**Visit note: airborne CBRN detection pod, with camera gimbal and landing frame**

The customer surveys chemical and radiation incidents with heavy multirotors, and builds and repairs its own field equipment. It wants 30 pods a year.

**Carried equipment, already chosen**
- Gas detector with eight heads: 80 x 124 x 70 mm, 0.75 kg. It needs drawn, dust-filtered air.
- Gamma spectrometer: case 116 x 76 x 84 mm, with a nose 94 x 58 mm and 106 mm long beneath it, 2.0 kg. It looks down, with nothing dense below.
- Thermal camera, long-lens and wide daylight cameras, and a laser illuminator. The laser may light only when the aircraft arms it.
- At least 12 sealed sockets for small extra sensors.

**Aircraft side, fixed**
- A stem of 30 mm points down 41.5 mm from a flange of 56 mm. Its 24 mm groove lies 30.5 to 34.9 mm below the flange.
- A 4 mm pin, 22 mm off the axis, stands out 5 mm.
- Supply is 25 to 34 V.

**Targets**
- Pod and frame: 8.95 kg at most.
- Standing: within 650 mm wide, 550 mm long and 650 mm high, with 120 mm free beneath the pod and all that hangs from it.
- The pod's mount holds 280 N downward, four times the pod's expected weight.
- Cameras turn without limit, and tilt from 20° up to 90° down, at 120°/s.
- 50 minutes on its own battery, at 60 W.
- Works in rain and in air up to 40 °C. It is hosed down with decontaminant after each sortie.
- Gloved crews hang the pod, take off the legs, and change battery and dust filter without tools.

---

**Loads to design for**

The mount must hold 280 N, and 330 N at the pod's estimated weight. The joint to the aircraft also carries the frame: 10.2 kg, as estimated, x 9.81 x 4 = 400 N. The pod's mass lies 29 mm aside and 21 mm forward of the frame's middle, so landing puts about 400 x 0.56 x 0.54 = 120 N on the nearest leg, without the aircraft's own weight, which isn't given.

**1. Land on a frame, not on the pod**

Legs on the pod would send each landing through its deck and instruments. I hang the pod from a separate carbon frame instead.
- The 30 x 27 mm cross tube carries the mount 29 mm off its middle. Bending is 330 x 289 x 231 / 520 = 42.4 N m, or 46 N/mm² on 912 mm³.
- Four 20 x 18 mm legs splay 15° fore and aft. A vertical 120 N x 136 mm / 270 mm³ gives 60 N/mm².
- Wing levers free the legs.
- The legs stand 520 mm apart. At 500 mm the deck's right rear corner would pass its leg by only about 2.5 mm and the left side antenna by about 2 mm, and the centre clamp could hardly slide. It has about 11 mm each way along the tube to trim the side balance. The ends of cross tube, side tubes and rails are bonded in their sleeves as well as clamped.

**2. One coupling, used twice**

The aircraft's stem is given, so the pod gets the same stem and one receiver serves above and below. A screwed plate needs tools. A twist lock would swing the deck into the legs.
- A sprung catch drops into the groove. Its lip overlaps the stem by about 60 mm², so 400 N gives 7 N/mm².
- A cam lever, resting 25° past centre, presses a rubber-faced shoe on the stem and takes out the play. The pad is squeezed 0.5 of 2 mm: roughly 2 N/mm² on 9 x 14 mm, or 250 N.
- The shut lever's tongue blocks the catch's button. An unlatched catch keeps the lever open.

**3. A stiff deck that takes 44 inserts**

The deck is 436 x 375 mm. A 3 mm aluminium plate would weigh about 1.0 kg. Two 1 mm glass-cloth phenolic skins on 12 mm PMI foam weigh about 0.6 kg, or 0.7 kg with the inserts. Their section is 2 x 1 x 6.5² = 85 mm³ per mm of width against 2.3, so even at a quarter of the modulus the sandwich is some nine times stiffer, before core shear. Aluminium inserts, bonded to both skins, take the screws. A 3 mm backing plate ties the mount's bolts to four of the six posts that carry the equipment tray.

**4. A well for the spectrometer's nose**

The spectrometer is 190 mm tall. A tub 266 mm deep throughout would add about 0.2 kg of wall and be harder to form. The tub is therefore 167 mm deep, and a separate well reaches 99 mm lower. Only 1.6 mm of nylon, and paint, lie beneath the nose, which stands about 8 mm above the well's floor.

**5. Endless pan without gear play**

A geared drive with half a degree of play moves the view 0.4 m at 50 m. Both axes are direct drives.

| | Pan | Tilt |
|---|---|---|
| Needed at 10 rad/s² | 0.002 kg m² gives 0.02 N m, plus seal 0.015 | inertia 0.005, seals 0.01, unbalance 0.01 N m |
| Motor, rated / peak | 0.2 / 0.25 N m | 0.06 / 0.1 N m |
| Bearings | two 6805 | two 6801 |

- At 120°/s and rated torque, the pan motor needs 0.68 A x 14 Ω + 0.6 V = 10.1 V of its 12 V.
- About 1 kg turns below the pan bearings. A 4 g side load, 65 mm below the lower one, puts some 120 N on it, against a static rating above 2 kN.
- The 4 mm yoke arms see about 11 N/mm² at the wire slot, if one takes the head's whole 20 N.
- A slip ring in the hollow pan shaft passes supply, bus and video. The right trunnion is hollow for the head's lead.
- A pin in an arc slot stops the tilt about 3.5° past each software limit.

**6. Keep rotor vibration from the cameras**

The gimbal hangs from a plate on four 6 N/mm dampers. With 1.4 kg, √(24 000 / 1.4) / 2π = 21 Hz. The dampers stand on the shelf's floor, in compression, and the plate cannot fall through its 70 mm opening. A slack bellows closes the gap.

**7. Surfaces and joints that can be washed**

Bare sintered nylon holds liquid in its pores, so exposed nylon is smoothed and painted. Sponge gaskets close the covers, and lip seals guard both axes. Eleven screws press the tub's gasket, at most 132 mm apart; without the middle one at the front, two would stand 260 mm apart there. Behind the platter's rim, which drains through eight holes, stands the pan seal. A filtered breather evens the tub's pressure.

**8. Air, power and leads**

- Air passes a push-in filter on the deck, then the detector, then the pump, so the pump cannot taint the sample.
- The 18.5 V, 4 Ah pack holds 74 Wh; 50 minutes at 60 W take 50 Wh. It slides in from the rear and stands about 21 mm out of its seat for a gloved hand. At 60 °C its thermistor switches the whole pod off, on either supply, through the power board's main transistor.
- The radio's 10 W leave through its own finned aluminium cover outside the tub.
- Gimbal leads run in a channel in the deck's core, then in a service loop above the dampers.
- The laser has supply only while the aircraft's arming line is high and the head's controller keeps a timer running.

**Making 30 a year**

- Tubes: bought, cut to length.
- Receivers, clamps, yoke and optical bench: milled 6061. Inside corners suit the cutter.
- Plug, shafts and trunnions: turned 7075, hard anodised, where seals or couplings rub.
- Tub: formed ABS with draft. Its rim is routed ABS, bonded on.
- Elbows, rail tees, shelf, well, cradles and gimbal covers: sintered PA12, which needs no moulds.
- Tray, plates, panel and gaskets: cut by laser.
- Deck skins: routed.
- Bought: instruments, cameras, motors, bearings, slip ring, dampers, seals, battery, radio and computer.

**Assembly and service**

1. Bond the deck; bolt on plug, backing plate and posts.
2. Load the tray on the bench and hang it. Plug in the socket panel through its window.
3. Close the head on its optical bench. Build the pan base and bridge, then bring the arms over the trunnions.
4. Pass the base up through the shelf onto its dampers; screw the shelf to the deck.
5. Bond rim and well to the tub, paint, and screw it on. Plug in the radio from outside.
6. Build the frame, square it while its glue is wet, and hang the pod. Trim the side balance with the clamp.
7. In service, filter, battery, legs and pod come off by hand. To free the tub, take the pod off its frame, remove battery and radio, then undo eleven screws, the middle one at the front with a 150 mm driver.

**Check against the brief**

- Size: met, 580 x 488 x 572 mm within 650 x 550 x 650 mm.
- Clearance: met, 141 mm under the sampling tube's tip and 154 mm under the well, against 120 mm.
- Mass: **missed**. I estimate 10.2 kg, 14% over. The 280 N is then only about 3.4 times the pod's weight. About 1.25 kg must come out, but the milled receivers, clamp and tees weigh only about 0.9 kg together; what they and other parts can give has to be worked out. Can the aircraft carry what is left over?
- 280 N: to be tested, and at the estimated mass up to 280 x 4 / 3.4 = 330 N, with 400 N on the aircraft's joint. At 60 and 7 N/mm², tubes and catch stay within the several hundred of woven carbon and the 500 or so of 7075. Deck, backing plate and elbows have no such sum yet, and need one before release. At 10.2 kg the nylon elbow of the nearest leg sees about 16 N m on landing; if the aircraft's own weight rests on the frame too, cross tube, legs and elbows must be worked out again. The buyer must give that weight, and they must prove strong enough for it, before anyone lands on the frame.
- Camera motion: met, endless pan, 30° up to 100° down (20° and 90° are asked), 120°/s.
- Sockets: met, 14 for the 12 required, but they share one 0.75 A fuse.
- Instruments and view down: met, the cradles leave 0.5 mm a side round the given cases, and only the well's 1.6 mm floor lies below the nose; the air flow through filter and detector is to be tested.
- Aircraft stem: length, groove and pin are matched, but the fit isn't shown. The receiver's bore is drawn 30.0 mm, which leaves a full 30 mm stem no play. The buyer must give the stem's tolerance, and the bore must be set to it.
- Battery life and outside supply: to be tested, the pack also in the cold.
- Heat: **missed**. About 25 W through 0.25 m² at 5 W/m²K puts the tub 20 K above the air. At 40 °C outside that makes 60 °C, the usual limit for a lithium pack in use, where the pod switches itself off. How to shed more heat has to be worked out; the tub's warmth and the cut-off are to be tested.
- Rain and washing: to be tested, above all at the tub's front and rear, where the screws stand 130 and 132 mm apart. The deck's foam core is still bare at its cut edges, which must be sealed. The buyer must also name the decontaminant, so that anodising, ABS and phenolic can be checked against it.
- Laser interlock: to be tested.
- Tool-free handling: provided throughout; to be tested in gloves.

Other weak spots:
- The centre of mass lies about 21 mm ahead of the mount, a moment of 1.7 N m. The clamp trims only sideways, so the buyer must say whether the aircraft can take this; if not, heavy parts must move back.
- The tub's lower corners may form thin; the first ones must be measured.

**Too heavy and too warm to fly yet**

The model that follows has neither the lighter parts nor the better cooling yet. The missing strength sums, the fit of the aircraft's stem, the sealing of the deck's edges, the load tests, the tests of the laser interlock and of the pack's cut-off, the cooling, and the aircraft's weight hold up its release; so does the mass, until it is down or the buyer accepts it.

design.py (build123d, millimetres) builds the pieces and their assembly, and ends with product, the parts list, where each made piece names the folder of its shop programs. Its other words: bodies: what moves as one, the first standing still; joins: how the copies of a body hold; joints: a tree, each at 0 in the pose drawn; after: joints that move first; holds_by: the pair that keeps a setting, or hand, or load; springs: their two ends; cables: drawn only; order: each copy with the way it comes from, and how far; show: about six seconds of the product at work; yearly: how many are made in a year; spec: the ratings, loads, sizes and flows of such a product; drives: what moves each axis; tools: tool points with their payload. Part 1 of 5:

FILE: design.py
"""CBRN detection pod for a multirotor, with its two-axis camera gimbal and its landing frame."""
import math
from bisect import bisect
from functools import cache
from itertools import accumulate

from build123d import *


# ---------------------------------------------------------------- general
CLEAR = {2: 2.4, 2.5: 2.9, 3: 3.4, 4: 4.5}  # clearance hole for each screw
PITCH = {2: 0.4, 2.5: 0.45, 3: 0.5, 4: 0.7, 5: 0.8}
SINK = {2: 4.48, 2.5: 5.6, 3: 6.72, 4: 8.96}  # countersink, ISO 10642
HEADS = {"ISO4762": {2: (3.8, 2), 2.5: (4.5, 2.5), 3: (5.5, 3), 4: (7, 4)}, "ISO7380": {2.5: (4.7, 1.4), 3: (5.7, 1.65), 4: (7.6, 2.2)}}
KEY = {2: 1.3, 2.5: 1.5, 3: 2, 4: 2.5}  # hexagon socket
NUTS = {3: (5.5, 2.4), 4: (7, 3.2)}  # across flats, height
LOCK_NUTS = {4: (3.2, 5)}  # ISO 10511: height of the hexagon, and with the nylon ring
NUT_PLAY, WASHER = 0.2, (9, 4.3, 0.8)  # of hexagon pockets; ISO 7089 M4
CLINCH_D = 4.2  # shank of M3 clinch standoffs
BOARD_T = 1.6
LEAD_IN = 0.3
PRESS, BEARING_PRESS = 0.02, 0.01  # interference of dowels, and of the located outer rings (N7)
BEARING_SLIP = 0.02  # play of the inner rings (f6), which are set in retaining compound
SLIT = 1.5
BUSH_HOLE, GROMMET_HOLE, TRAY_HOLE = 5, 8, 16  # for slit bushes and grommets, which are fitted after their leads

# ---------------------------------------------------------------- frame
LEG_X, ELBOW_Y, SPLAY = 260, 88, 15
TOP_D, TOP_BORE, LEG_D, LEG_BORE, RAIL_D, RAIL_BORE = 30, 27, 20, 18, 18, 16
LEG_REACH, LEG_RISE = 526, 10  # along the leg, below and above the side tube's axis
FOOT_T, FOOT_EDGE, FOOT_DEEP = 3, 1.2, 11
RAIL_UP, RAIL_STOP, SIDE_STOP, CROSS_STOP = 27, 13, 15, 18  # rail above the foot; tube ends from the axis they meet
SIN_SPLAY, COS_SPLAY = math.sin(math.radians(SPLAY)), math.cos(math.radians(SPLAY))
TOP_Z = (LEG_REACH - FOOT_EDGE) * COS_SPLAY + (LEG_D / 2 - FOOT_EDGE) * SIN_SPLAY + FOOT_EDGE
MILLED_PLAY, SINTERED_PLAY = 0.05, 0.3  # clamp bores over their tubes

ELBOW_D, ELBOW_HUB, ELBOW_SLEEVE_D, ELBOW_SLEEVE, ELBOW_SOCKET, ELBOW_FLATS = 39, 19, 36, 48, 37, 26  # the hub reaches past the side tube's end
ELBOW_EARS, ELBOW_EAR_Z, ELBOW_EAR_W, ELBOW_GROOVES, ELBOW_GROOVE_ARC = (29, 42), -21, 12, (28, 38), 260
LEVER_LUG, LEVER_LUG_W, LEVERS_SET = (15.5, -30), 20, (180, -50, 0, 0)  # behind and down the leg; where each wing stands when tight
RAIL_TEE_D, RAIL_SLEEVE_D, RAIL_TEE_H, RAIL_TEE_L, RAIL_EAR_D, RAIL_EAR_W = 24, 22, 23, 49, 8.5, 12
RAIL_EARS = [(-15, 7.2), (-15, -7.2), (27, 14), (42, 14)]
RAIL_SCALLOPS, RAIL_SCALLOP_DEEP, RAIL_SLIT_END = (22, 37), 0.7, 19
TEE_D, TEE_W, TEE_FACE, TEE_SLEEVE_D, TEE_L, TEE_EAR, TEE_EAR_H = 37, 56, 20, 36, 67, 26.5, 16
TEE_SCREWS = [(-22.5, -14), (-22.5, 14), (34, -22.5), (60, -22.5)]
TEE_SCALLOP_X, TEE_SCALLOPS_Y = (TEE_SCREWS[2][0] + TEE_SCREWS[3][0]) / 2, (-TEE_W / 2, 0, TEE_W / 2)
TEE_FLUTES, TEE_FLUTE_L, TEE_FLUTE_W = [(-5, 16.5), (-11, 13.5)], 38, 3  # across, floor
SAW_D, TEE_SAW_DEEP, TEE_SAW_END = 40, 15, 37  # slitting saw: diameter, depth, where its middle stops; the socket is open to 8 past its inner screw

# ---------------------------------------------------------------- mount
POD_X = 29  # where the centre clamp is set along the cross tube
CLAMP_L, CLAMP_W, CLAMP_H, CLAMP_EAR, CLAMP_EAR_H = 58, 56, 40, 38, 17
CLAMP_SCREWS = [(x, -33.5) for x in (-23, 0, 23)]
CLAMP_SCALLOP_W, CLAMP_EDGE, CLAMP_RIB_D = 13, 2, 7
RECEIVER_D, RECEIVER_H, RECEIVER_SEAT = 60, 42, 12
RECEIVER_SCREWS = [(x, y) for x in (-10, 10) for y in (-22, 22)]
STEM_D, STEM_GROOVE_D, PLUG_FLANGE_D, PLUG_FLANGE_H = 30, 24, 56, 14
PLUG_BOLTS = [(x, y) for x in (-15, 15) for y in (-15, 15)]
PLUG_BOLT_THREAD, PLUG_BORE, PLUG_ROOF = 9.2, 16, 4  # the bolts' holes and the bore are blind, so that no water gets through the plug
PLUG_RING, PLUG_RING_SEAT_D, PLUG_RING_H = (49, 2), 50, 1.5  # an O-ring round the flange's foot seals it to the deck
CLOCK_PIN, CLOCK_PIN_L, CLOCK_PIN_DEEP, CLOCK_SINK = (22, 0), 12, 7, 8  # the countersink gathers the pin from 6 degrees off
CATCH_D, CATCH_H, CATCH_LIP, CATCH_TRAVEL, CATCH_MARGIN = 36, 11, 3.5, 2.7, 0.4  # margin: of the seated plug's groove past the lip
PLUG_CONE, PLUG_CONE_L = 23, 6
BUTTON_X, BUTTON_T, BUTTON_W, BUTTON_H = -33.5, 5, 18, 25
SPRING_D, SPRING_WIRE, SPRING_SEAT, SPRING_FREE = 5, 0.5, 28, 13.5
SPRING_L = SPRING_SEAT - CATCH_D / 2
CAM_AT, CAM_PIVOT, CAM_R, CAM_THROW, CAM_PAST, CAM_Z, CAM_H = -28, 26.5, 4.5, 1.1, 25, 14, 14
CAM_FLOOR, BAND_T, BAND_Z, BAND_SWEEP, LEVER_WINDOW = 19.5, 3, 2, 122, -72
LEVER_OPEN, TONGUE_SWEEP = 123, 142  # the tongue lies behind the button: shut, it locks the catch, and an unlatched catch keeps it open
TAB_AT, TAB_LEAN, TAB_L, CAM_PIN_L, CAM_PIN_SUNK = -102, 25, 11, 36, 1
THUMB_D, THUMB_DEEP, THUMB_Z, THUMB_H = 40, 3, 20, 8
SHOE, SHOE_FLANGE, SHOE_FLANGE_T, SHOE_PLAY = (16, 12, 2.2), (18, 13.6, 2.2), 1, 0.1
SHOE_PAD_ARC, SHOE_PAD_W, SHOE_PAD_T, SHOE_SQUEEZE = 48, 9, 2, 0.5  # the shut cam squeezes the hollow pad on the plug, with about 250 N
SHOE_AT = STEM_D / 2 + SHOE_PAD_T - SHOE_SQUEEZE
SHOE_L = round(CAM_PIVOT - CAM_THROW * math.cos(math.radians(CAM_PAST)) - CAM_R - SHOE_AT, 2)

# ---------------------------------------------------------------- deck, tub and shelf: z = 0 is the deck's underside
SKIN_T, CORE_T = 1, 12
DECK_T = CORE_T + 2 * SKIN_T
DECK_Z = TOP_Z - CLAMP_H / 2 - RECEIVER_H - PLUG_FLANGE_H - DECK_T
DECK_X, SHOULDER_Y, FLANK, NOSE_R = 218, -30, 56.5, 135
REAR_Y, REAR_R = 125, 50
FLANGE_W, FLANGE_T, SCREW_INSET = 15, 12, 6
GROOVE_IN, GROOVE_W, GROOVE_DEEP, GASKET_W, GASKET_T = 9.5, 4, 2, 3, 3
TUB_FRONT, TUB_DEEP, TUB_WALL, TUB_DRAFT, TUB_CHIN, TUB_CHIN_SLOPE, TUB_EDGE_R = -82, 167, 2, 1, 44, 55, 13
TUB_LIP, TUB_LIP_R, TUB_MOUTH_R, RIM_PLAY = 5, 3, 4, 0.5  # the lip is faced to the wall's thickness and lies in the rim's rebate, and the gasket on the lip
WELL_W, WELL_L, WELL_Y, WELL_DEEP, WELL_R, WELL_EDGE_R, WELL_WALL = 130, 84, 8, 266, 16, 9, 1.6
WELL_ROOT_R, WELL_NECK, WELL_PLAY, WELL_LIP, WELL_LIP_H, WELL_GLUE = 9, 9.3, 0.2, 6, 4.6, 0.45  # too deep to form with the tub, the well is bonded into its floor and the seam filled
SHELF_DEEP, SHELF_WALL, SHELF_END, SHELF_BACK, SHELF_BACK_X = 54, 2, -128, -100, 78
SWITCH_Y, SWITCH_Z, SWITCH_D = -153, -30, 19
SHELF_PADS, SHELF_PAD, SWAY = (-115, -95), (3, 18, 5), 4  # on the nose's lower edge; the room round the gimbal


def flank_x(y, inset=0):
    """Half the deck's width on its slanting flank, inset from the edge."""
    return DECK_X + (y - SHOULDER_Y) / math.tan(math.radians(FLANK)) - inset / math.sin(math.radians(FLANK))


def flank_y(x, inset=0):
    return SHOULDER_Y + (x - flank_x(SHOULDER_Y, inset)) * math.tan(math.radians(FLANK))


def both_sides(spots):
    """The spots and their mirror images in x."""
    return [*spots, *[(-s[0], *s[1:]) for s in reversed(spots) if s[0]]]


def grid(dx, dy, x=0, y=0):
    return [(x + i * dx / 2, y + j * dy / 2) for i in (-1, 1) for j in (-1, 1)]


def polar(r, *angles):
    return [(r * math.cos(math.radians(a)), r * math.sin(math.radians(a))) for a in angles]


NOSE_CENTRE = flank_y(0) + NOSE_R / math.cos(math.radians(FLANK))
DECK_CORNERS = both_sides([(0, flank_y(0), NOSE_R), (DECK_X, SHOULDER_Y, 25), (DECK_X, REAR_Y, REAR_R)])
RIM_CORNERS = both_sides([(flank_x(TUB_FRONT - FLANGE_W), TUB_FRONT - FLANGE_W, 22), (DECK_X, SHOULDER_Y, 25), (DECK_X, REAR_Y, REAR_R)])
TUB_X, TUB_BACK = DECK_X - FLANGE_W, REAR_Y - FLANGE_W
TUB_CORNERS = both_sides([(flank_x(TUB_FRONT, FLANGE_W), TUB_FRONT, 26), (TUB_X, flank_y(TUB_X, FLANGE_W), 30), (TUB_X, TUB_BACK, REAR_R - FLANGE_W)])
SHELF_FLANGE = both_sides([(0, flank_y(0), NOSE_R), (flank_x(SHELF_END), SHELF_END, 3), (SHELF_BACK_X, SHELF_BACK, 30)])
SHELF_CORNERS = both_sides([(0, flank_y(0, FLANGE_W), NOSE_R - FLANGE_W), (flank_x(SHELF_END + 4, FLANGE_W), SHELF_END + 4, 8), (SHELF_BACK_X - 2, SHELF_BACK - 1, 30)])
TUB_FIXINGS = both_sides([*[(x, TUB_FRONT - FLANGE_W + SCREW_INSET, 0) for x in (0, 130)], (DECK_X - SCREW_INSET, -18, 90), (DECK_X - SCREW_INSET, 55, 90),
                          *[(DECK_X - REAR_R + x, REAR_Y - REAR_R + y, 65 + 90) for x, y in polar(REAR_R - SCREW_INSET, 65)], (66, REAR_Y - SCREW_INSET, 0)])  # x, y, the edge's direction on the right side
SHELF_FIXINGS = both_sides([(0, NOSE_CENTRE - NOSE_R + SCREW_INSET, 0), *[(x, NOSE_CENTRE + y, 45) for x, y in polar(NOSE_R - SCREW_INSET, -45)], (flank_x(-135, SCREW_INSET), -135, FLANK)])
TUB_SCREWS, SHELF_SCREWS = ([(x, y) for x, y, _ in fixings] for fixings in (TUB_FIXINGS, SHELF_FIXINGS))

# ---------------------------------------------------------------- on the deck
FAIRING_FRONT, FAIRING_L, FAIRING_R, FAIRING_AXIS, FAIRING_WALL, FAIRING_SEAMS = -236, 195, 20, 23, 2, (7, 131)
FAIRING_FOOT_W, FAIRING_FOOT_T, FAIRING_PLATE_T = 62, 7, 3
FAIRING_SCREWS = [(x, y) for y in (12, 160) for x in (-26, 26)]  # from its front face
PLATE_SCREWS = polar(15.5, 90, 210, 330)
PROBE_CAP_D, PROBE_CAP_L, PROBE_D, PROBE_L = 22, 15, 12, 60
RADOME_AT = (-91, -60)
RADOME_WAY = (RADOME_AT[0], RADOME_AT[1] - 4)
RADOME = [(0, 25, 31, 0), (9, 22, 26, -1), (17, 15, 17, -4), (21.5, 8, 9, -7), (23, 3, 3.5, -8)]  # height, half width, half length, lean
PORT_D, PORT_PITCH = 10, 1  # M10 x 1 ports through the deck; each fitting has its own sealing ring
WHIP_AT, LINK_AT = (-150, 10), (76, 49)
INLET_AT, EXHAUST_AT, FEED_AT, BREATHER_AT = (100, -5), (125, 80), (-150, 80), (-115, 80)
PORTS = [WHIP_AT, INLET_AT, EXHAUST_AT, LINK_AT, FEED_AT, BREATHER_AT]
HOSE_D, HOSE_BORE, HOSE_TURN = 8, 6, -62
HOSE_STRAIGHT, HOSE_BENDS, HOSE_TAIL, HOSE_AXIS, HOSE_GRIP = 36, [(60, 58), (200, 22), (700, 10)], 84, 12, 9  # bends: radius, angle
HOSE_STOP, FILTER_D, FILTER_L = 5, 20, 60  # the dust filter lies outside, pushed in between elbow and tube
PANEL_Y, PANEL_L, PANEL_W, PANEL_T, SOCKET_PITCH = 87, 176, 54, 2, 18
SOCKETS = [(SOCKET_PITCH * (i - 3), SOCKET_PITCH * j / 2) for j in (-1, 1) for i in range(7)]
SOCKET_HOLE, SMA_HOLE, SMA_AT = 10.2, 6.5, (-70, 0)  # panel sockets with M10 bodies, SMA bulkhead jack
SMA_THREAD, SMA_PITCH, JACK_FLATS, JACK_H, JACK_CAP_DEEP = 6.35, 0.7, 11, 7, 4  # 1/4-36 UNS
JACK_RING, JACK_GROOVE = (7, 1), (9.5, 0.75)  # an O-ring under each jack's hexagon
PANEL_SCREWS = grid(164, 40) + grid(54, 47)
PANEL_WINDOW, PANEL_REBATE = (152, 34, 5), (159.5, 41.5, 8.5)  # the upper skin's wider window holds the gasket
CHANNEL_X, CHANNEL_W, CHANNEL_ENDS = 47, 18, (-142, -68)  # cable way in the core
PROBE_WAY = (0, -66)
SIDE_ANTENNA = (108, 2)  # y and z on the left side
BRACKET_T, BRACKET_SCREWS = 5, [(35, -7), (47, -7)]
GROUND_DISC = (20, 5.3, 1.5)
BRACKET_CORNERS = [(-9, -18, 2), (53, -13, 2), (53, -1, 2), (9, 10, 6), (-9, 10, 2)]

# ---------------------------------------------------------------- inside the tub
BACKING_T, TRAY_DROP, TRAY_T, TRAY_X, TRAY_Y = 3, 60, 1.5, 191, (-46, 105)
TRAY_Z = -TRAY_DROP  # its upper face
INNER_POSTS, OUTER_POSTS = grid(168, 72, y=-2), [(-185, 28), (185, 28)]
PAD, PAD_GAP, CRADLE_WALL, CRADLE_PLAY, CRADLE_LUG, CRADLE_LUG_H = (60, 8, 6), 4.4, 2, 0.5, 5.5, 8
LOAD_TOP = TRAY_Z - TRAY_T - PAD_GAP
SPECTROMETER, SPECTROMETER_AT, SPECTROMETER_HEAD = (116, 76, 84), (0, WELL_Y + 6), (94, 58, 106)
GAS, GAS_AT = (80, 124, 70), (134, 36)
BATTERY, BATTERY_AT, BATTERY_SEAT = (46, 104, 48), (-127, 86), 51  # it slides in from the rear, and its end stands out of the tub; its seat lies so far under the tray
BATTERY_KEY_X, BATTERY_KEY = 12, (3, 2)  # a rib in the sleeve lets the pack in one way only
BAY_FRONT_T, CONTACT, CONTACT_SCREWS = 8, (17.6, 9.6), [(-13, 0), (13, 0)]
COLLAR_W, COLLAR_T, COLLAR_GAP, BAY_FLANGE_T, BAY_NOTCH = 5.5, 4, 3, 2, (68, 98)  # a foam collar shuts the sleeve to the tub's wall
CONTACT_Z = BATTERY[2] / 2 - BATTERY_SEAT
GAS_IN, GAS_OUT, GAS_DATA, SPECTROMETER_DATA = (128, -100), (EXHAUST_AT[0], 36), (106, 20), (0, 36)
DATA_PLUG, DATA_WINDOW = (10, 22), 20  # M8 plugs stand up through the tray
BATTERY_WAY, RADIO_DROP = (BATTERY_AT[0], -32), (-86, 66)
TRAY_WAYS = [BATTERY_WAY, GAS_OUT, RADIO_DROP]
FAN, FAN_AT, FAN_BORE, FAN_HUB, FAN_SCREWS = (40, 40, 10), (44, 80), 37.4, 21, grid(32, 32)  # it draws air over the boards and blows it down the tub's wall
PUMP, PUMP_AT, PUMP_SCREWS, PUMP_INLET_Z = (24, 40, 24), (EXHAUST_AT[0], 74), [(0, -12), (0, 12)], 14
POST_H = 8  # clinch standoffs, from the sheet's far face
BOARD_Z = TRAY_Z - TRAY_T + POST_H
POWER_BOARD, POWER_AT = (76, 108), (-138, 34)
INTERFACE_BOARD, INTERFACE_AT = (152, 54), (0, 77)
COMPUTER, COMPUTER_AT = (85, 56), (-28, -10)
MODULE = (40, 40)
NAVIGATION_AT, ETHERNET_AT, VIDEO_AT = (48, -12), (122, -14), (165, 70)
HOLE_INSET = 4  # of the boards' screws

# ---------------------------------------------------------------- on the tub's rear wall
SEAT_T, GLUE_LINE = 8, 0.2
HATCH_WINDOW, HATCH_RIM, LID_T, LID_DEEP, LID_WALL, LID_SCREWS = (49, 51, 3), 8, 4, 24, 2, [(0, -42), (0, 42)]
THUMB_SCREW = dict(d=4, length=10, head=16, disc=3.5, height=9.5, collar=8)
RADIO_COVER, RADIO, RADIO_AT, RADIO_SCREWS = (106, 68, 15), (74, 48, 11), (-5, -92), grid(98, 44)
RADIO_WINDOW, RADIO_PLUGS, WALL_JACK = (72, 48, 5), (-24, -8, 8, 24), (-72, -8)  # the radio's sockets face the window
JACK_EAR_D, JACK_EAR_T, JACK_WINDOW, COAX_PLUG_L = 22, 3, 13, 8  # the jack is clamped on an ear of the radio's seat, since the formed wall's thickness scatters
FINS, FIN_PITCH, FIN_T, FIN_H = 11, 8, 2, 8

# ---------------------------------------------------------------- gimbal: z = 0 is the tilt axis
PAN_Y, PAN_DROP, PAN_POSE = -168, 122, -6
TILT_RANGE, TILT_OVERRUN = (-30, 100), 3
SKIRT_D, SKIRT_NECK_D, SKIRT_Z, SKIRT_STEP, SKIRT_FLANGE_T, SKIRT_TOP, SKIRT_WEB = 128, 110, 96.5, 110, 2, 117, 3
BELLOWS_D, BELLOWS_FOLD, BELLOWS_WALL, BELLOWS_LIP = 125, 3, 0.9, 0.8  # slack, so that the dampers alone carry the gimbal
PLATTER_D, PLATTER_Z, PLATTER_TOP, PLATTER_WEB, PLATTER_BOSS_D = 120, 93, 100, 1.5, 40
PLATTER_PINS, PLATTER_PIN_D, PLATTER_PIN_L = [(x, -34) for x in (-28, 0, 28)], 2, 8  # they clock the platter to the bridge
DRAIN_D, DRAINS = 4, polar(54, *range(0, 360, 45))  # rain and wash run out of the platter's trough
PAN_BEARING, PAN_BEARING_Z = (25, 37, 7), (102, 133)  # 6805
PAN_MOTOR, PAN_MOTOR_Z = dict(od=50, stack=8, length=16, gap_d=35, gap=0.6, bore=26, slots=18, poles=20), 115
HOUSING_D, HOUSING_Z, HOUSING_TOP, HOUSING_FLANGE_D, CAP_TOP = 62, 96, 133, 76, 143
HOUSING_LEDGE_D = 84  # a ledge round the flange carries the skirt's gasket
PAN_SEAL, TILT_SEAL, SEAL_LIP = (25, 32, 4), (14, 18, 2), 0.15  # bore, outside, width; how far each lip is bent by its shaft
SHAFT_Z, SHAFT_TOP, SHAFT_BORE, SHAFT_COLLAR_D, NUT_THREAD, NUT_PITCH, NUT_Z = 93.5, 156, 12.5, 28.5, 24, 1, 150
SHAFT_SCREWS, SKIRT_SCREWS = polar(9.4, 45, 135, 225, 315), polar(34.5, 0, 90, 180, 270)
CAP_SCREWS, HANGER_SCREWS, (LEAD_WAY,) = polar(28, 90, 210, 330), polar(27.5, 30, 150, 270), polar(21.7, 300)
DAMPERS, DAMPER_D, DAMPER_H, DAMPER_STUD, DAMPER_TAP, HANGER_T = grid(74, 52), 15, 15, 10, 4, 2
STRAP_POSTS, STRAP_H, STRAP_T = [(-35, 0), (35, 0)], 16, 1.5
READER_Y, READER_SCREWS = 26, [(-9, 33), (9, 33)]
SERVO_BOARD, PAN_SERVO_AT = (54, 42), (68, 10)
ARM_IN, ARM_T, ARM_R, YOKE_TOP = 39, 4, 38, 91
ARM_POCKET, ARM_CHANNEL, ARM_CHANNEL_Z = 2.5, (24, 40, 5), 57  # cable way
LINE_PLUG, LINE_PLUG_Z = (16, 12, 4), 54  # each arm's leads part here, so that the bridge cover stays shut
ARM_OUT = ARM_IN + ARM_T
BRIDGE_Z, BRIDGE_ROOF, BRIDGE_COVER_Z = 80, 86, 59
BRIDGE_POCKET, BRIDGE_WINDOW, BRIDGE_COVER_END = (56, 62, 4.5), (58, 64, 5), 2.5
SEAL_W, SEAL_T, SEAL_GAP = 2.5, 1.5, 1  # foam frames round the bridge cover's three openings
ARM_SCREWS, ARM_PINS = [(-23, 85.5), (23, 85.5)], [(-11, 85.5), (11, 85.5)]
COVER_SCREWS = [(-21, 78), (21, 78), (-21, 31), (21, 31), (0, -32)]
COVER_CROWN, COVER_EDGE, COVER_WALL, COVER_SEAT, COVER_GAP, COVER_BOSS_D = 50, 45.5, 1.5, 45.5, 1, 6.6
CAP_D, CAP_FACE_D, CAP_FACE = 52, 47, 58
BRIDGE_COVER_SCREWS, SCOOP = grid(68, 60), (62, 22, 58)  # scoop: centre ahead, centre up, radius
WIRE_SLOT, WIRE_SLOT_Z, STOP_R, STOP_PIN_D, STOP_PIN_L = (16, 11, 4.5), 69.5, 30, 4, 12
TILT_BEARING, TILT_BEARING_X = (12, 21, 5), 31  # 6801
TILT_MOTOR, TILT_MOTOR_X = dict(od=40, stack=8, length=15.2, gap_d=25.5, gap=0.4, bore=17, slots=12, poles=14), 41
TILT_NOSE, TILT_PILOT_D, TILT_FLANGE_D, TILT_FLANGE_T, TILT_CUP_D, TILT_CUP_END = 29, 43, 56, 2, 43.5, 56
TILT_SCREWS = polar(25, 60, 120, 240, 300)  # countersunk, to clear the covers
ENCODER_BOARD_D, ENCODER_BOARD_T = 41.4, 1  # bonded into the mouth of the motor's cup
ROTOR_OVERHANG = 2
BENCH_X, BENCH_T, BENCH_WALL, BENCH_PILOT_D = 26, 20, 3, 10
TRUNNION_FLANGE_D, TRUNNION_FLANGE_T, TRUNNION_SCREWS, MAGNET_X = 29.5, 2.5, [(0, -11.2), (0, 11.2)], 50
HEAD_X, HEAD_FACE, HEAD_WALL, HEAD_SEAM, FACE_T = 38, -41, 2, 3, 6.5
HEAD_ROWS = [(-41, -36, 36, -56, 41, (2, 6), 4), (-36, -41, 41, -58, 45, (2, 5), 4), (-22, -48, 48, -58, 51, (2, 4), 2), (-8, -51, 51, -58, 53, (2, 3.4), 1), (51, -52, 52, -57, 53, (2, 3.2), 0)]
SEAM_GAP, SEAM_GASKET_T = 0.7, 1  # both shells clamp on the bench, and squeeze a gasket between them
HEAD_RING, HEAD_RING_SEAT_D, HEAD_RING_W = (29, 2), 32.5, 2.7  # an O-ring on each trunnion's flange seals the shells
HEAD_CUP_X, HEAD_CUP_WALL, HEAD_CUP_THROAT, HEAD_CUP_PLAY = 26.5, 1.5, 28, 0.8
HEAD_BACK = (48, "dome")
HEAD_SCREWS, HEAD_BOARD, HEAD_BOARD_TAB, HEAD_BOARD_Z = [(0, 39), (-28, -24), (28, -24)], (52, 42), (46, 10), 5
LENS_Z, BEZEL_D, BEZEL_BODY_D, WINDOW_D, WINDOW_SAG = 6.5, 62, 59, 55, 6
WINDOW_T, WINDOW_INDEX = 2.5, 4  # germanium
EYE_Z = -40
EYES = {"Zoom": (-21.5, 27, 18), "Wide": (4.5, 17, 12), "Laser": (24, 20, 12)}  # x, bezel, barrel
EYE_GLASS = {"Zoom": (21, 2, -1), "Wide": (12, 1.5, 1), "Laser": (14, 2, -1)}  # each window's diameter and thickness, and its seat in the bezel
WIDE_NOSE_D, WIDE_GAP = 9, 0.5  # the wide lens reaches into its bezel, to just behind the glass, and has a clear cone of 110 degrees
THERMAL_SCREWS, THERMAL_CORE = grid(29, 29, y=LENS_Z), 21
PURGE_AT = (28, -22)
WEIGHT_D, WEIGHT_BACK_D, WEIGHT_L, WEIGHT_Y, WEIGHT_Z = 36, 24, 15, 25, 15

# Sockets on the boards, from each board's middle
POWER_PLUGS = {"outside": (-12, 46), "battery": (12, 46), "switch": (32, 26), "gauge": (32.5, 12), "fan": (32.5, -17), "ethernet": (32.5, -28), "video": (32.5, -39),
               "radio": (-24, -48), "gimbal": (-11, -48), "pump": (1, -48), "sensors": (12, -48), "logic": (24, -48)}
INTERFACE_PLUGS = {"gauge": (-71, -9), "supply": (-58, -20), "computer": (-42, -20), "probe": (-26, -20), "spectrometer": (26, -20), "gas": (44, -20), "carrier": (58, -20), "gimbal": (44.5, -10)}
SERVO_PLUGS = {"in": (9.5, 16), "out": (-9.5, 16), "motor": (-11, -16), "encoder": (11, -16)}
HEAD_PLUGS = {"Zoom": (-12, 26.5), "Wide": (0, 26.5), "Laser": (12, 26.5), "yoke": (9, -16), "thermal": (-9, -16)}
HEAD_WAYS = {"yoke": (12.5, HEAD_BOARD_Z, 9), "thermal": (-7, 0, 7)}  # x, y, diameter; plugs pass endwise
ENCODER_PLUG = (0, 9)

UP = (Align.CENTER, Align.CENTER, Align.MIN)
DOWN = (Align.CENTER, Align.CENTER, Align.MAX)
FACING_REAR = Plane((0, 0, 0), x_dir=(1, 0, 0), z_dir=(0, 1, 0))


# ================================================================ shapes that several pieces use
def section(x, y0, y1, z0, z1, n, mid, slope, side):
    """The outline across X at x: y0 to y1 wide at height mid, z0 to z1 high. n: 2 an ellipse, 3 full, 6 nearly square; (above, below) if they differ. Both halves lean in from mid by slope, the draft."""
    y, half, edges = (y0 + y1) / 2, (y1 - y0) / 2, []
    for high, power in zip((z1 - mid, z0 - mid), n if isinstance(n, tuple) else (n, n)):
        if abs(high) < 1e-6:
            edges.append(Edge.make_line((x, y1, mid), (x, y0, mid)))
            continue
        lean = min(slope * abs(high), 0.6 * half)
        turns = [k * math.pi / 400 for k in range(401)]
        rise = [abs(math.sin(t)) ** (2 / power) if 0 < k < 400 else 0 for k, t in enumerate(turns)]
        fine = [Vector(x, y + (half - lean * r) * math.copysign(abs(math.cos(t)) ** (2 / power), math.cos(t)), mid + high * r) for t, r in zip(turns, rise)]
        run = [0, *accumulate((b - a).length for a, b in zip(fine, fine[1:]))]
        spots = [(bisect(run, s := run[-1] * k / 12) - 1, s) for k in range(1, 12)]
        points = [fine[0], *(fine[i] + (fine[i + 1] - fine[i]) * ((s - run[i]) / (run[i + 1] - run[i])) for i, s in spots), fine[-1]]
        ways = [Vector(0, -lean, way * high).normalized() * (run[-1] / 12) for way in (1, -1)]
        edges.append(Edge.make_spline(points, ways, parameters=list(range(13)), scale=False))
    return Wire([edges[side < 0], Edge.make_line((x, y0, mid), (x, y1, mid))] if side else edges)


def rounded(s, depth, how):
    """Rows that close the end s over depth: a "dome", a barrel about "y" or "z" (which narrows at its tip, for draft), or "flat" with an edge of that radius."""
    x, y0, y1, z0, z1, n, mid = s
    y, out = (y0 + y1) / 2, []
    for f in (0.12, 0.2, 0.3, 0.4, 0.5, 0.6, 0.7, 0.8, 0.87, 0.93, 0.97, 0.99, 1):
        fy, fz = {"dome": (f, f), "y": (1, f), "z": (f, 1 - (1 - f) ** 4 * 1.3), "flat": (1, 1)}[how]
        edge = abs(depth) * (1 - f) * (how == "flat")
        out.append((x + depth * (1 - math.sqrt(1 - f * f)), y + (y0 - y) * fy + edge, y + (y1 - y) * fy - edge, mid + (z0 - mid) * fz + edge, mid + (z1 - mid) * fz - edge, n, mid))
    return out


def even(rows):
    """Rows at even steps, on curves that pass through the given ones and never overshoot them: a loft through uneven sections bulges."""
    flat = [(*r[:5], *(r[5] if isinstance(r[5], tuple) else (r[5], r[5])), r[6]) for r in rows]
    steps = [math.hypot(b[0] - a[0], max(abs(v - u) for u, v in zip(a[1:5], b[1:5]))) for a, b in zip(flat, flat[1:])]
    rates = [[(v - u) / h for u, v in zip(a, b)] for a, b, h in zip(flat, flat[1:], steps)]
    slopes = [rates[0], *([2 * p * q / (p + q) if p * q > 0 else 0 for p, q in zip(a, b)] for a, b in zip(rates, rates[1:])), rates[-1]]
    out, count = [], min(max(round(sum(steps) / 15), 20), 40)
    for i in range(count):
        s, k = i * sum(steps) / (count - 1), 0
        while k < len(steps) - 1 and s > steps[k]:
            s, k = s - steps[k], k + 1
        t, h = s / steps[k], steps[k]
        r = [(1 + 2 * t) * (1 - t) ** 2 * a + t * (1 - t) ** 2 * h * p + t * t * (3 - 2 * t) * b + t * t * (t - 1) * h * q for a, b, p, q in zip(flat[k], flat[k + 1], slopes[k], slopes[k + 1])]
        out.append((*r[:5], (r[5], r[6]), r[7]))
    return out


def laid(rows, wall, start, end, past):
    rows = [(*r[:5], r[5] if len(r) > 5 else 2.5, r[6] if len(r) > 6 else (r[3] + r[4]) / 2) for r in rows]
    if wall:
        slope = lambda k, i: (rows[min(k + 1, len(rows) - 1)][i] - rows[max(k - 1, 0)][i]) / (rows[min(k + 1, len(rows) - 1)][0] - rows[max(k - 1, 0)][0])
        rows = [(r[0], *(r[i] + wall * math.hypot(1, slope(k, i)) * (1 if i % 2 else -1) for i in range(1, 5)), *r[5:]) for k, r in enumerate(rows)]
    for way, how in ((1, start), (-1, end)):
        first, rest = (rows[0], rows[1:]) if way > 0 else (rows[-1], rows[-2::-1])
        first = (first[0] + way * (wall if how else -past * bool(wall)), *first[1:])
        rows = ((rounded(first, way * max(how[0] - wall, 1), how[1]) if how else [first]) + rest)[::way]
    return even(rows)


def body(rows, wall=0.0, start=None, end=None, side=0, past=1.0, draft=1.5, at=Plane.XY):
    """A smooth solid along X through rows (x, y0, y1, z0, z1, n, mid); n and mid may be left off; mid = z0 (a flat bottom) is for solid bodies with square or dome ends only.
    start, end: (depth, "dome", "y", "z" or "flat") closes that end inside the first or last x, round or with an edge radius, and the next row lies further in than depth; None cuts it square and leaves it open.
    With wall: the room inside, which runs past an open end. side: 1 or -1 gives only what lies above or below mid; a room then reaches 1 past it, so that a half shell is the one less the other. at: where X, Y and Z lie."""
    rows = [(*r[:6], r[6] - side * bool(wall)) for r in laid(rows, wall, start, end, past)]
    near = [(rows[max(k - 1, 0)], rows[min(k + 1, len(rows) - 1)]) for k in range(len(rows))]
    steep = [min(math.hypot(1, max(abs(b[1] - a[1]), abs(b[2] - a[2])) / (b[0] - a[0])), 4) for a, b in near]
    return Solid.make_loft([at * section(*r, math.tan(math.radians(draft)) * s, side) for r, s in zip(rows, steep)])


def outline(corners, inset=0):
    """A face from anticlockwise corners (x, y, radius), set in by inset."""
    spots = [Vector(x, y) for x, y, _ in corners]
    inward = [Vector(0, 0, 1).cross(b - a).normalized() for a, b in zip(spots, spots[1:] + spots[:1])]
    spots = [p + (m + n) * (inset / (1 + m.dot(n))) for p, m, n in zip(spots, inward[-1:] + inward, inward)]
    with BuildSketch() as face:
        Polygon(*spots, align=None)
        for spot, (*_, radius) in zip(spots, corners):
            fillet(face.vertices().sort_by_distance(spot)[0], max(radius - inset, 2))
    return face.sketch


def band(corners, inset, width):
    """A strip that follows an outline."""
    with BuildSketch() as strip:
        add(outline(corners, inset))
        add(outline(corners, inset + width), mode=Mode.SUBTRACT)
    return strip.sketch


def broken(profile, edge=LEAD_IN):
    """An anticlockwise profile (r, z) with a chamfer on each square outer corner."""
    out = []
    for before, here, after in zip(profile[-1:] + profile, profile, profile[1:] + profile[:1]):
        a, b = Vector(here) - Vector(before), Vector(after) - Vector(here)
        if here[0] > 0 and min(a.length, b.length) > 2.5 * edge and a.normalized().cross(b.normalized()).Z > 0.99:
            out += [tuple(Vector(here) - a.normalized() * edge)[:2], tuple(Vector(here) + b.normalized() * edge)[:2]]
        else:
            out.append(here)
    return out


def turned(profile):
    """A profile (r, z) revolved about z."""
    with BuildPart() as part:
        with BuildSketch(Plane.XZ):
            Polygon(*profile, align=None)
        revolve(axis=Axis.Z)
    return part.part


def sleeve(outer, bore, z0, z1):
    """The profile of a plain ring."""
    return [(bore / 2, z0), (outer / 2, z0), (outer / 2, z1), (bore / 2, z1)]


def holes(spots, d, z0, z1, plane=Plane.XY, sink=0, point=False):
    """Holes from z0 to z1 along a plane's normal; sink: a countersink at z0; point: the drill's cone at z1."""
    way = math.copysign(1, z1 - z0)
    mouth = [(sink / 2, z0), (d / 2, z0 + way * (sink - d) / 2)] if sink else [(d / 2, z0)]
    hole = turned([(0, z0), *mouth, (d / 2, z1), (0, z1 + way * 0.3 * d * point)])
    return [plane * Pos(x, y) * hole for x, y in spots]


def tap_depth(d, thread):
    """How deep a blind hole is drilled for this length of thread."""
    return thread + 3 * PITCH[d]


def blind(spots, d, z0, thread, plane=Plane.XY):
    """Blind tapped holes from z0; thread is their signed depth."""
    way = math.copysign(1, thread)
    core, end = d - PITCH[d], z0 + way * tap_depth(d, abs(thread))
    hole = turned([(0, z0), (d / 2, z0), (d / 2, z0 + thread), (core / 2, z0 + thread), (core / 2, end), (0, end + way * 0.3 * core)])
    return [plane * Pos(x, y) * hole for x, y in spots]


def blend(radius):
    """Rounds the inside corners of the sketch in hand, to suit the cutter."""
    offset(amount=radius)
    offset(amount=-radius)


def corner_holes(size, at=(0, 0)):
    return grid(size[0] - 2 * HOLE_INSET, size[1] - 2 * HOLE_INSET, *at)


# ================================================================ frame
@cache
def make_tube(d, bore, length):
    return turned(sleeve(d, bore, -length / 2, length / 2))


def nut_pocket(d):
    return hexagon(NUTS[d][0] + NUT_PLAY, 0, 2 * NUTS[d][1])


LEVER_NUT = Pos(NUTS[4][1] - LEVER_LUG_W / 2, *LEVER_LUG) * Location(Plane.YZ) * Rot(180, 0, 0)  # on the leg's axes


@cache
def make_leg_elbow():
    """The side tube comes along +y, the leg leaves downward."""
    leg = Plane.XY.rotated((-SPLAY, 0, 0))
    lug = leg.from_local_coords((0, *LEVER_LUG))
    r, s = ELBOW_D / 2, ELBOW_SLEEVE_D / 2
    with BuildPart() as elbow:
        with BuildSketch():
            Polygon((0, -12), (7, -12), (r, -3), (r, ELBOW_HUB), (s, ELBOW_HUB + 4), (s, ELBOW_SLEEVE - 1), (s - 1, ELBOW_SLEEVE), (0, ELBOW_SLEEVE), align=None)
        revolve(axis=Axis.Y)
        with BuildSketch(Plane.XY.rotated((0, -90 - ELBOW_GROOVE_ARC / 2, 0))):  # two grooves run over the sleeve, and end short of its ears
            with Locations(*[(s + 0.9, y) for y in ELBOW_GROOVES]):
                Circle(1.8)
        revolve(axis=Axis.Y, revolution_arc=ELBOW_GROOVE_ARC, mode=Mode.SUBTRACT)
        with BuildSketch(leg.offset(-ELBOW_SOCKET)) as socket:
            Rectangle(ELBOW_FLATS, ELBOW_FLATS + 2)
            chamfer(socket.vertices(), 7)
        extrude(amount=ELBOW_SOCKET + 14)
        with BuildSketch(leg.offset(14)) as shoulder:
            Rectangle(ELBOW_FLATS, ELBOW_FLATS + 2)
            chamfer(shoulder.vertices(), 7)
        with BuildSketch(leg.offset(19)) as crown:
            Rectangle(16, 16)
            chamfer(crown.vertices(), 3)
        loft()
        with BuildSketch(Plane.YZ):
            with Locations(*[(y, ELBOW_EAR_Z + 3) for y in ELBOW_EARS]):
                SlotCenterToCenter(6, 9, rotation=90)
        extrude(amount=ELBOW_EAR_W / 2, both=True)
        with BuildSketch(Plane.YZ):
            with Locations((lug.Y - 2, lug.Z)):
                SlotCenterToCenter(4, 12)
        extrude(amount=LEVER_LUG_W / 2, both=True)
        add(holes([(0, 0)], LEG_D + SINTERED_PLAY, -ELBOW_SOCKET, LEG_RISE, leg, sink=LEG_D + 1.5), mode=Mode.SUBTRACT)
        add(holes([(0, 0)], TOP_D + SINTERED_PLAY, ELBOW_SLEEVE, SIDE_STOP, FACING_REAR, sink=TOP_D + 1.5), mode=Mode.SUBTRACT)
        with BuildSketch(Plane.YZ):  # one slit opens both clamps
            Polygon((SIDE_STOP + 1, 0), (60, 0), (60, -50), (-12, -50), (-3, -12), (SIDE_STOP + 1, -12), align=None)
        extrude(amount=SLIT / 2, both=True, mode=Mode.SUBTRACT)
        add(holes([(y, ELBOW_EAR_Z) for y in ELBOW_EARS], CLEAR[3], -10, 10, Plane.YZ), mode=Mode.SUBTRACT)
        add(holes([(lug.Y, lug.Z)], CLEAR[4], -15, 15, Plane.YZ), mode=Mode.SUBTRACT)
        with Locations(Location(leg) * LEVER_NUT):  # pockets keep the nuts from turning
            add(nut_pocket(4), mode=Mode.SUBTRACT)
        with Locations(*[Location(Plane.YZ) * Pos(y, ELBOW_EAR_Z, NUTS[3][1] - ELBOW_EAR_W / 2) * Rot(180, 0, 0) for y in ELBOW_EARS]):
            add(nut_pocket(3), mode=Mode.SUBTRACT)
        for side in (-1, 1):  # seats for the lever, screws and nuts
            add(holes([(lug.Y, lug.Z)], WASHER[0] + 0.6, side * LEVER_LUG_W / 2, side * 16, Plane.YZ), mode=Mode.SUBTRACT)
            add(holes([(y, ELBOW_EAR_Z) for y in ELBOW_EARS], 7, side * ELBOW_EAR_W / 2, side * 16, Plane.YZ), mode=Mode.SUBTRACT)
    return elbow.part


WING_STUD = 25


@cache
def make_wing_lever():
    """M4 stud toward -z; the blade hangs along -y."""
    with BuildPart() as lever:
        add(turned([(0, -WING_STUD), (2, -WING_STUD), (2, 0), (4, 0), (4, 5), (5.5, 7), (6, 19), (0, 19)]))
        with BuildSketch(Plane.YZ) as blade:
            Polygon((0, 8), (-8, 9), (-26, 15), (-26, 19), (0, 19), align=None)
            fillet(blade.vertices().group_by(Axis.X)[0], 1.2)
        extrude(amount=3.5, both=True)
    return lever.part


@cache
def make_rail_tee():
    """The leg passes along z, the rail comes along +x."""
    with BuildPart() as tee:
        Cylinder(RAIL_TEE_D / 2, RAIL_TEE_H)
        with BuildSketch(Plane.YZ):
            Circle(RAIL_SLEEVE_D / 2)
        extrude(amount=RAIL_TEE_L)
        with BuildSketch(Plane.XZ):
            with Locations(*RAIL_EARS):
                Circle(RAIL_EAR_D / 2)
            with Locations((-13, 0)):
                Rectangle(6, RAIL_TEE_H - 2)
            with Locations((sum(x for x, _ in RAIL_EARS[2:]) / 2, 11)):
                Rectangle(22, 6)
        extrude(amount=RAIL_EAR_W / 2, both=True)
        add(holes(RAIL_EARS, RAIL_EAR_D, -RAIL_EAR_W / 2, -RAIL_EAR_W / 2 - NUTS[3][1], Plane.XZ))  # collars round the nuts
        for side in (-1, 1):
            add(holes([(0, 0)], LEG_D + SINTERED_PLAY, side * RAIL_TEE_H / 2, 0, sink=LEG_D + 1), mode=Mode.SUBTRACT)
        add(holes([(0, 0)], RAIL_D + SINTERED_PLAY, RAIL_TEE_L, RAIL_STOP, Plane.YZ, sink=RAIL_D + 1), mode=Mode.SUBTRACT)
        with BuildPart(mode=Mode.SUBTRACT):  # shallow scallops in both sleeves
            with BuildSketch(Plane.XZ):
                with Locations(*[(x, 2) for x in RAIL_SCALLOPS]):
                    SlotOverall(11, 5, rotation=90)
                with Locations((-1, 0)):
                    SlotOverall(11, 8)
            extrude(amount=RAIL_TEE_D, both=True)
            Cylinder(RAIL_TEE_D / 2 - RAIL_SCALLOP_DEEP, RAIL_TEE_H, mode=Mode.SUBTRACT)
            add(holes([(0, 0)], RAIL_SLEEVE_D - 2 * RAIL_SCALLOP_DEEP, 0, RAIL_TEE_L, Plane.YZ), mode=Mode.SUBTRACT)
        with Locations((-20, 0, 0), (RAIL_SLIT_END + 20, 0, 20)):
            Box(40, SLIT, 40, mode=Mode.SUBTRACT)
        add(holes(RAIL_EARS, CLEAR[3], -10, 10, Plane.XZ), mode=Mode.SUBTRACT)
        with Locations(*[Location(Plane.XZ) * Pos(x, z, -RAIL_EAR_W / 2) * Rot(180, 0, 30 * (x < 0)) for x, z in RAIL_EARS]):
            add(nut_pocket(3), mode=Mode.SUBTRACT)
    return tee.part


@cache
def make_foot():
    """A ribbed plug, its ribs drawn as the tube has bent them; the tube's end lies on z = 0."""
    core, rib = LEG_BORE / 2 - 1.2, LEG_BORE / 2 + 0.04
    ribs = [p for z in (2, 4.5, 7, 9.5) for p in ((core, z), (rib, z), (rib, z + 0.9), (core, z + 0.9))]
    with BuildPart() as foot:
        add(turned([(0, -FOOT_T), (LEG_D / 2, -FOOT_T), (LEG_D / 2, 0), (core, 0), *ribs, (core, FOOT_DEEP), (core - 1.2, FOOT_DEEP), (core - 1.2, 0), (0, 0)]))
        fillet(foot.faces().sort_by(Axis.Z)[0].edges(), FOOT_EDGE)
    return foot.part

@cache
def make_cross_tee():
    """The side tube passes along y, the cross tube comes along +x."""
    with BuildPart() as tee:
        with BuildSketch(Plane.XZ):
            Circle(TEE_D / 2)
            Rectangle(TEE_FACE, TEE_D, align=(Align.MIN, Align.CENTER))
            with Locations((-TEE_EAR + 6, 0)):
                RectangleRounded(12, TEE_EAR_H, 1)
            blend(5.2)
        extrude(amount=TEE_W / 2, both=True)
        with BuildSketch(Plane.YZ.offset(TEE_FACE)):
            Circle(TEE_SLEEVE_D / 2)
            with Locations((-TEE_EAR + 6, 0)):
                RectangleRounded(12, TEE_EAR_H, 1)
            blend(5.2)
        extrude(amount=TEE_L - TEE_FACE)
        for side in (-1, 1):
            add(holes([(0, 0)], TOP_D + MILLED_PLAY, side * TEE_W / 2, 0, Plane.XZ, sink=TOP_D + 0.7), mode=Mode.SUBTRACT)
        add(holes([(0, 0)], TOP_D + MILLED_PLAY, TEE_L, CROSS_STOP, Plane.YZ, sink=TOP_D + 0.7), mode=Mode.SUBTRACT)
        with BuildSketch():  # scallops leave a boss at each screw
            with Locations((TEE_SCALLOP_X, -TEE_EAR - 2)):
                RectangleRounded(17, 9, 4.2)
            with Locations(*[(-TEE_EAR - 1, y) for y in TEE_SCALLOPS_Y]):
                RectangleRounded(9, 20, 4.2)
        extrude(amount=TEE_EAR_H, both=True, mode=Mode.SUBTRACT)
        for (x, floor), way in [(flute, way) for flute in TEE_FLUTES for way in (-1, 1)]:
            with BuildSketch(Plane.XY.offset(way * floor)), Locations((x, 0)):
                SlotOverall(TEE_FLUTE_L, TEE_FLUTE_W, rotation=90)
            extrude(amount=way * TEE_D / 4, mode=Mode.SUBTRACT)
        with BuildSketch(Plane.XY.offset(-SLIT / 2)):  # sawn slits; the one in the sleeve runs out
            with Locations((-TEE_EAR, 0)):
                Rectangle(2 * TEE_SAW_DEEP, 2 * TEE_W)
            with Locations((TEE_SAW_END + 30, -TEE_EAR + TEE_SAW_DEEP - SAW_D / 2)):
                SlotCenterToCenter(60, SAW_D)
        extrude(amount=SLIT, mode=Mode.SUBTRACT)
        add(holes(TEE_SCREWS, CLEAR[3], TEE_EAR_H / 2, 0), mode=Mode.SUBTRACT)
        add(holes(TEE_SCREWS, 3, 0, -TEE_EAR_H / 2), mode=Mode.SUBTRACT)
    return tee.part


# ================================================================ mount
def make_centre_clamp():
    """The cross tube passes along x; a receiver is screwed on above and below."""
    w, h = CLAMP_W / 2, CLAMP_H / 2
    with BuildPart() as clamp:
        with BuildSketch(Plane.YZ) as side:
            Rectangle(CLAMP_W, CLAMP_H)
            chamfer(side.vertices().filter_by(lambda v: v.X > 0 or v.Y > 0), CLAMP_EDGE)
            with Locations((-CLAMP_EAR + 8, 0)):
                RectangleRounded(16, CLAMP_EAR_H, 1)
            with Locations((w + 1, 0)):
                RectangleRounded(20, 11, 5.2, mode=Mode.SUBTRACT)
        extrude(amount=CLAMP_L / 2, both=True)
        with BuildSketch(Plane.XY.offset(-h)):  # a rib runs down from the middle screw
            with Locations((0, -w)):
                Circle(CLAMP_RIB_D / 2)
                Rectangle(CLAMP_L / 2, CLAMP_RIB_D, align=(Align.CENTER, Align.MIN))
            blend(4.2)
        extrude(amount=h - CLAMP_EAR_H / 2)
        chamfer(clamp.faces().sort_by(Axis.Z)[0].edges().filter_by(lambda e: e.center().Y < 1 - w), CLAMP_EDGE)
        with BuildSketch(Plane.XY.offset(-h)):  # scallops between the screws
            with Locations(*[((a[0] + b[0]) / 2, -CLAMP_EAR - 0.5) for a, b in zip(CLAMP_SCREWS, CLAMP_SCREWS[1:])]):
                RectangleRounded(CLAMP_SCALLOP_W, 9, 4.2)
        extrude(amount=CLAMP_H, mode=Mode.SUBTRACT)
        for way in (-1, 1):
            add(holes([(0, 0)], TOP_D + MILLED_PLAY, way * CLAMP_L / 2, 0, Plane.YZ, sink=TOP_D + 0.7), mode=Mode.SUBTRACT)
            add(blind(RECEIVER_SCREWS, 4, way * h, -way * 10), mode=Mode.SUBTRACT)
        with Locations((0, -CLAMP_EAR / 2 - 5, 0)):
            Box(2 * CLAMP_L, CLAMP_EAR - 8, SLIT, mode=Mode.SUBTRACT)
        add(holes(CLAMP_SCREWS, CLEAR[3], CLAMP_EAR_H / 2, 0), mode=Mode.SUBTRACT)
        add(holes(CLAMP_SCREWS, 3, 0, -CLAMP_EAR_H / 2), mode=Mode.SUBTRACT)
    return clamp.part


CAM_PLANE = Plane.YZ.rotated((0, 0, CAM_AT))  # looks outward through the lever's pivot
(CAM_PIN,) = polar(CAM_PIVOT, CAM_AT)
CAM_PIN_D, CAM_PIN_Z, CAM_ROOF = 4, RECEIVER_H - CAM_PIN_SUNK - CAM_PIN_L, CAM_Z + CAM_H + 0.2
RECEIVER_RIB, THUMB_AT = 108, polar(RECEIVER_D / 2 + THUMB_D / 2 - THUMB_DEEP, 150)


@cache
def make_receiver():
    """It stands on the clamp; the plug enters from +z."""
    with BuildPart() as receiver:
        for z, angle in ((0, RECEIVER_RIB), (CAM_ROOF, CAM_AT)):
            with BuildSketch(Plane.XY.offset(z)):
                Circle(RECEIVER_D / 2)
                with Locations(Location(polar(CAM_PIVOT, angle)[0], angle + 180)):
                    Circle(7)
                blend(5.2)
            extrude(amount=RECEIVER_H - z)
        with Locations(Pos(*THUMB_AT[0], THUMB_Z)):  # a hollow for the thumb
            Cylinder(THUMB_D / 2, THUMB_H, align=UP, mode=Mode.SUBTRACT)
        add(holes([(0, 0)], STEM_D, RECEIVER_H, 0, sink=STEM_D + 2), mode=Mode.SUBTRACT)
        with BuildSketch() as way:  # the catch's way
            SlotCenterToCenter(2 * CATCH_TRAVEL - 0.2, CATCH_D + 0.2)
            Rectangle(RECEIVER_D, BUTTON_W + 0.4, align=(Align.MAX, Align.CENTER))
            fillet(way.vertices().filter_by(lambda v: v.X > -RECEIVER_D / 2 and abs(v.Y) < BUTTON_W * 0.6 and v.X < 0), 3)
        extrude(amount=CATCH_H, mode=Mode.SUBTRACT)
        with BuildSketch():  # the spring's pocket
            RectangleRounded(SPRING_SEAT, SPRING_D + 2.6, 1.6, align=(Align.MIN, Align.CENTER))
        extrude(amount=SPRING_D + 0.4, mode=Mode.SUBTRACT)
        with BuildSketch(CAM_PLANE.offset(CAM_FLOOR)):
            with Locations((0, CAM_Z + CAM_H / 2)):
                RectangleRounded(19, CAM_H + 0.4, 2.2)
        extrude(amount=RECEIVER_D / 2, mode=Mode.SUBTRACT)
        with BuildSketch(CAM_PLANE.offset(CAM_FLOOR)):  # the shoe's window
            with Locations((0, CAM_Z + CAM_H / 2)):
                RectangleRounded(SHOE[0] + SHOE_PLAY, SHOE[1] + SHOE_PLAY, SHOE[2])
        extrude(amount=-CAM_FLOOR / 2, mode=Mode.SUBTRACT)
        add(holes(RECEIVER_SCREWS, CLEAR[4], 0, RECEIVER_SEAT), mode=Mode.SUBTRACT)
        add(holes(RECEIVER_SCREWS, 7.5, RECEIVER_SEAT, RECEIVER_H), mode=Mode.SUBTRACT)
        add(holes([CAM_PIN], CAM_PIN_D - PRESS, RECEIVER_H, 0), mode=Mode.SUBTRACT)
        add(holes([CLOCK_PIN], 4.1, RECEIVER_H, RECEIVER_H - 7, sink=CLOCK_SINK, point=True), mode=Mode.SUBTRACT)
    return receiver.part


@cache
def make_cam_lever():
    """Drawn about the receiver's axis, with its pivot on +x; shut, the cam lies past centre."""
    r = RECEIVER_D / 2 + 0.05 + BAND_T / 2
    with BuildPart() as lever:
        for start, end, z0, z1 in ((22, BAND_SWEEP, BAND_Z, CAM_Z), (3, TONGUE_SWEEP, CAM_Z, CAM_Z + CAM_H)):
            with BuildSketch(Plane.XY.offset(z0)):
                with BuildLine():
                    path = CenterArc((0, 0), r, -start, start - end)
                SlotArc(path, BAND_T)
                if z0 == CAM_Z:
                    with Locations(Vector(CAM_PIVOT, 0) - Vector(*polar(CAM_THROW, -CAM_PAST))):
                        Circle(CAM_R)
                    with Locations((CAM_PIVOT + 2, -1)):
                        Circle(4.4)
                    with Locations(Location(polar(r, TAB_AT)[0], TAB_AT - TAB_LEAN) * Pos(TAB_L / 2 + 1, 0)):  # the finger's tab
                        SlotCenterToCenter(TAB_L - 2, BAND_T)
                    blend(2.1)
            extrude(amount=z1 - z0)
        add(holes([(CAM_PIVOT, 0)], CAM_PIN_D + 0.05, 0, RECEIVER_H), mode=Mode.SUBTRACT)
        with BuildSketch(Plane.YZ.rotated((0, 0, LEVER_WINDOW))):
            with Locations((0, CAM_Z + 4)):
                RectangleRounded(24, 8, 2.2)
        extrude(amount=RECEIVER_D, mode=Mode.SUBTRACT)
    return lever.part


@cache
def make_catch():
    """Its lip lies in the plug's groove until the button is pushed toward +x."""
    with BuildPart() as catch:
        with BuildSketch(Plane.XY.offset(0.1)):
            with Locations((-CATCH_TRAVEL / 2, 0)):
                SlotCenterToCenter(CATCH_TRAVEL, CATCH_D)
            RectangleRounded(BUTTON_T - BUTTON_X, BUTTON_W, 1.5, align=(Align.MAX, Align.CENTER))
            blend(3.2)
        extrude(amount=CATCH_H - 0.15)
        with BuildSketch(Plane.XY.offset(0.1)):
            with Locations((BUTTON_X - BUTTON_T / 2, 0)):
                RectangleRounded(BUTTON_T, BUTTON_W, 1.5)
        extrude(amount=BUTTON_H)
        add(holes([(-CATCH_TRAVEL, 0)], STEM_D + 0.8, 0, CATCH_H), mode=Mode.SUBTRACT)
        with BuildSketch():  # room for the plug's head, under the lip
            with Locations((-CATCH_TRAVEL / 2, 0)):
                SlotCenterToCenter(CATCH_TRAVEL, STEM_D + 1.4)
        extrude(amount=CATCH_H - CATCH_LIP, mode=Mode.SUBTRACT)
    return catch.part


PLUG_TOP = PLUG_FLANGE_H + RECEIVER_H
PLUG_GROOVE = (PLUG_TOP - CATCH_H - 0.5, PLUG_TOP - CATCH_H + CATCH_LIP + CATCH_MARGIN)
STEM_R, PLUG_END = STEM_D / 2 - 0.03, PLUG_TOP - 0.5
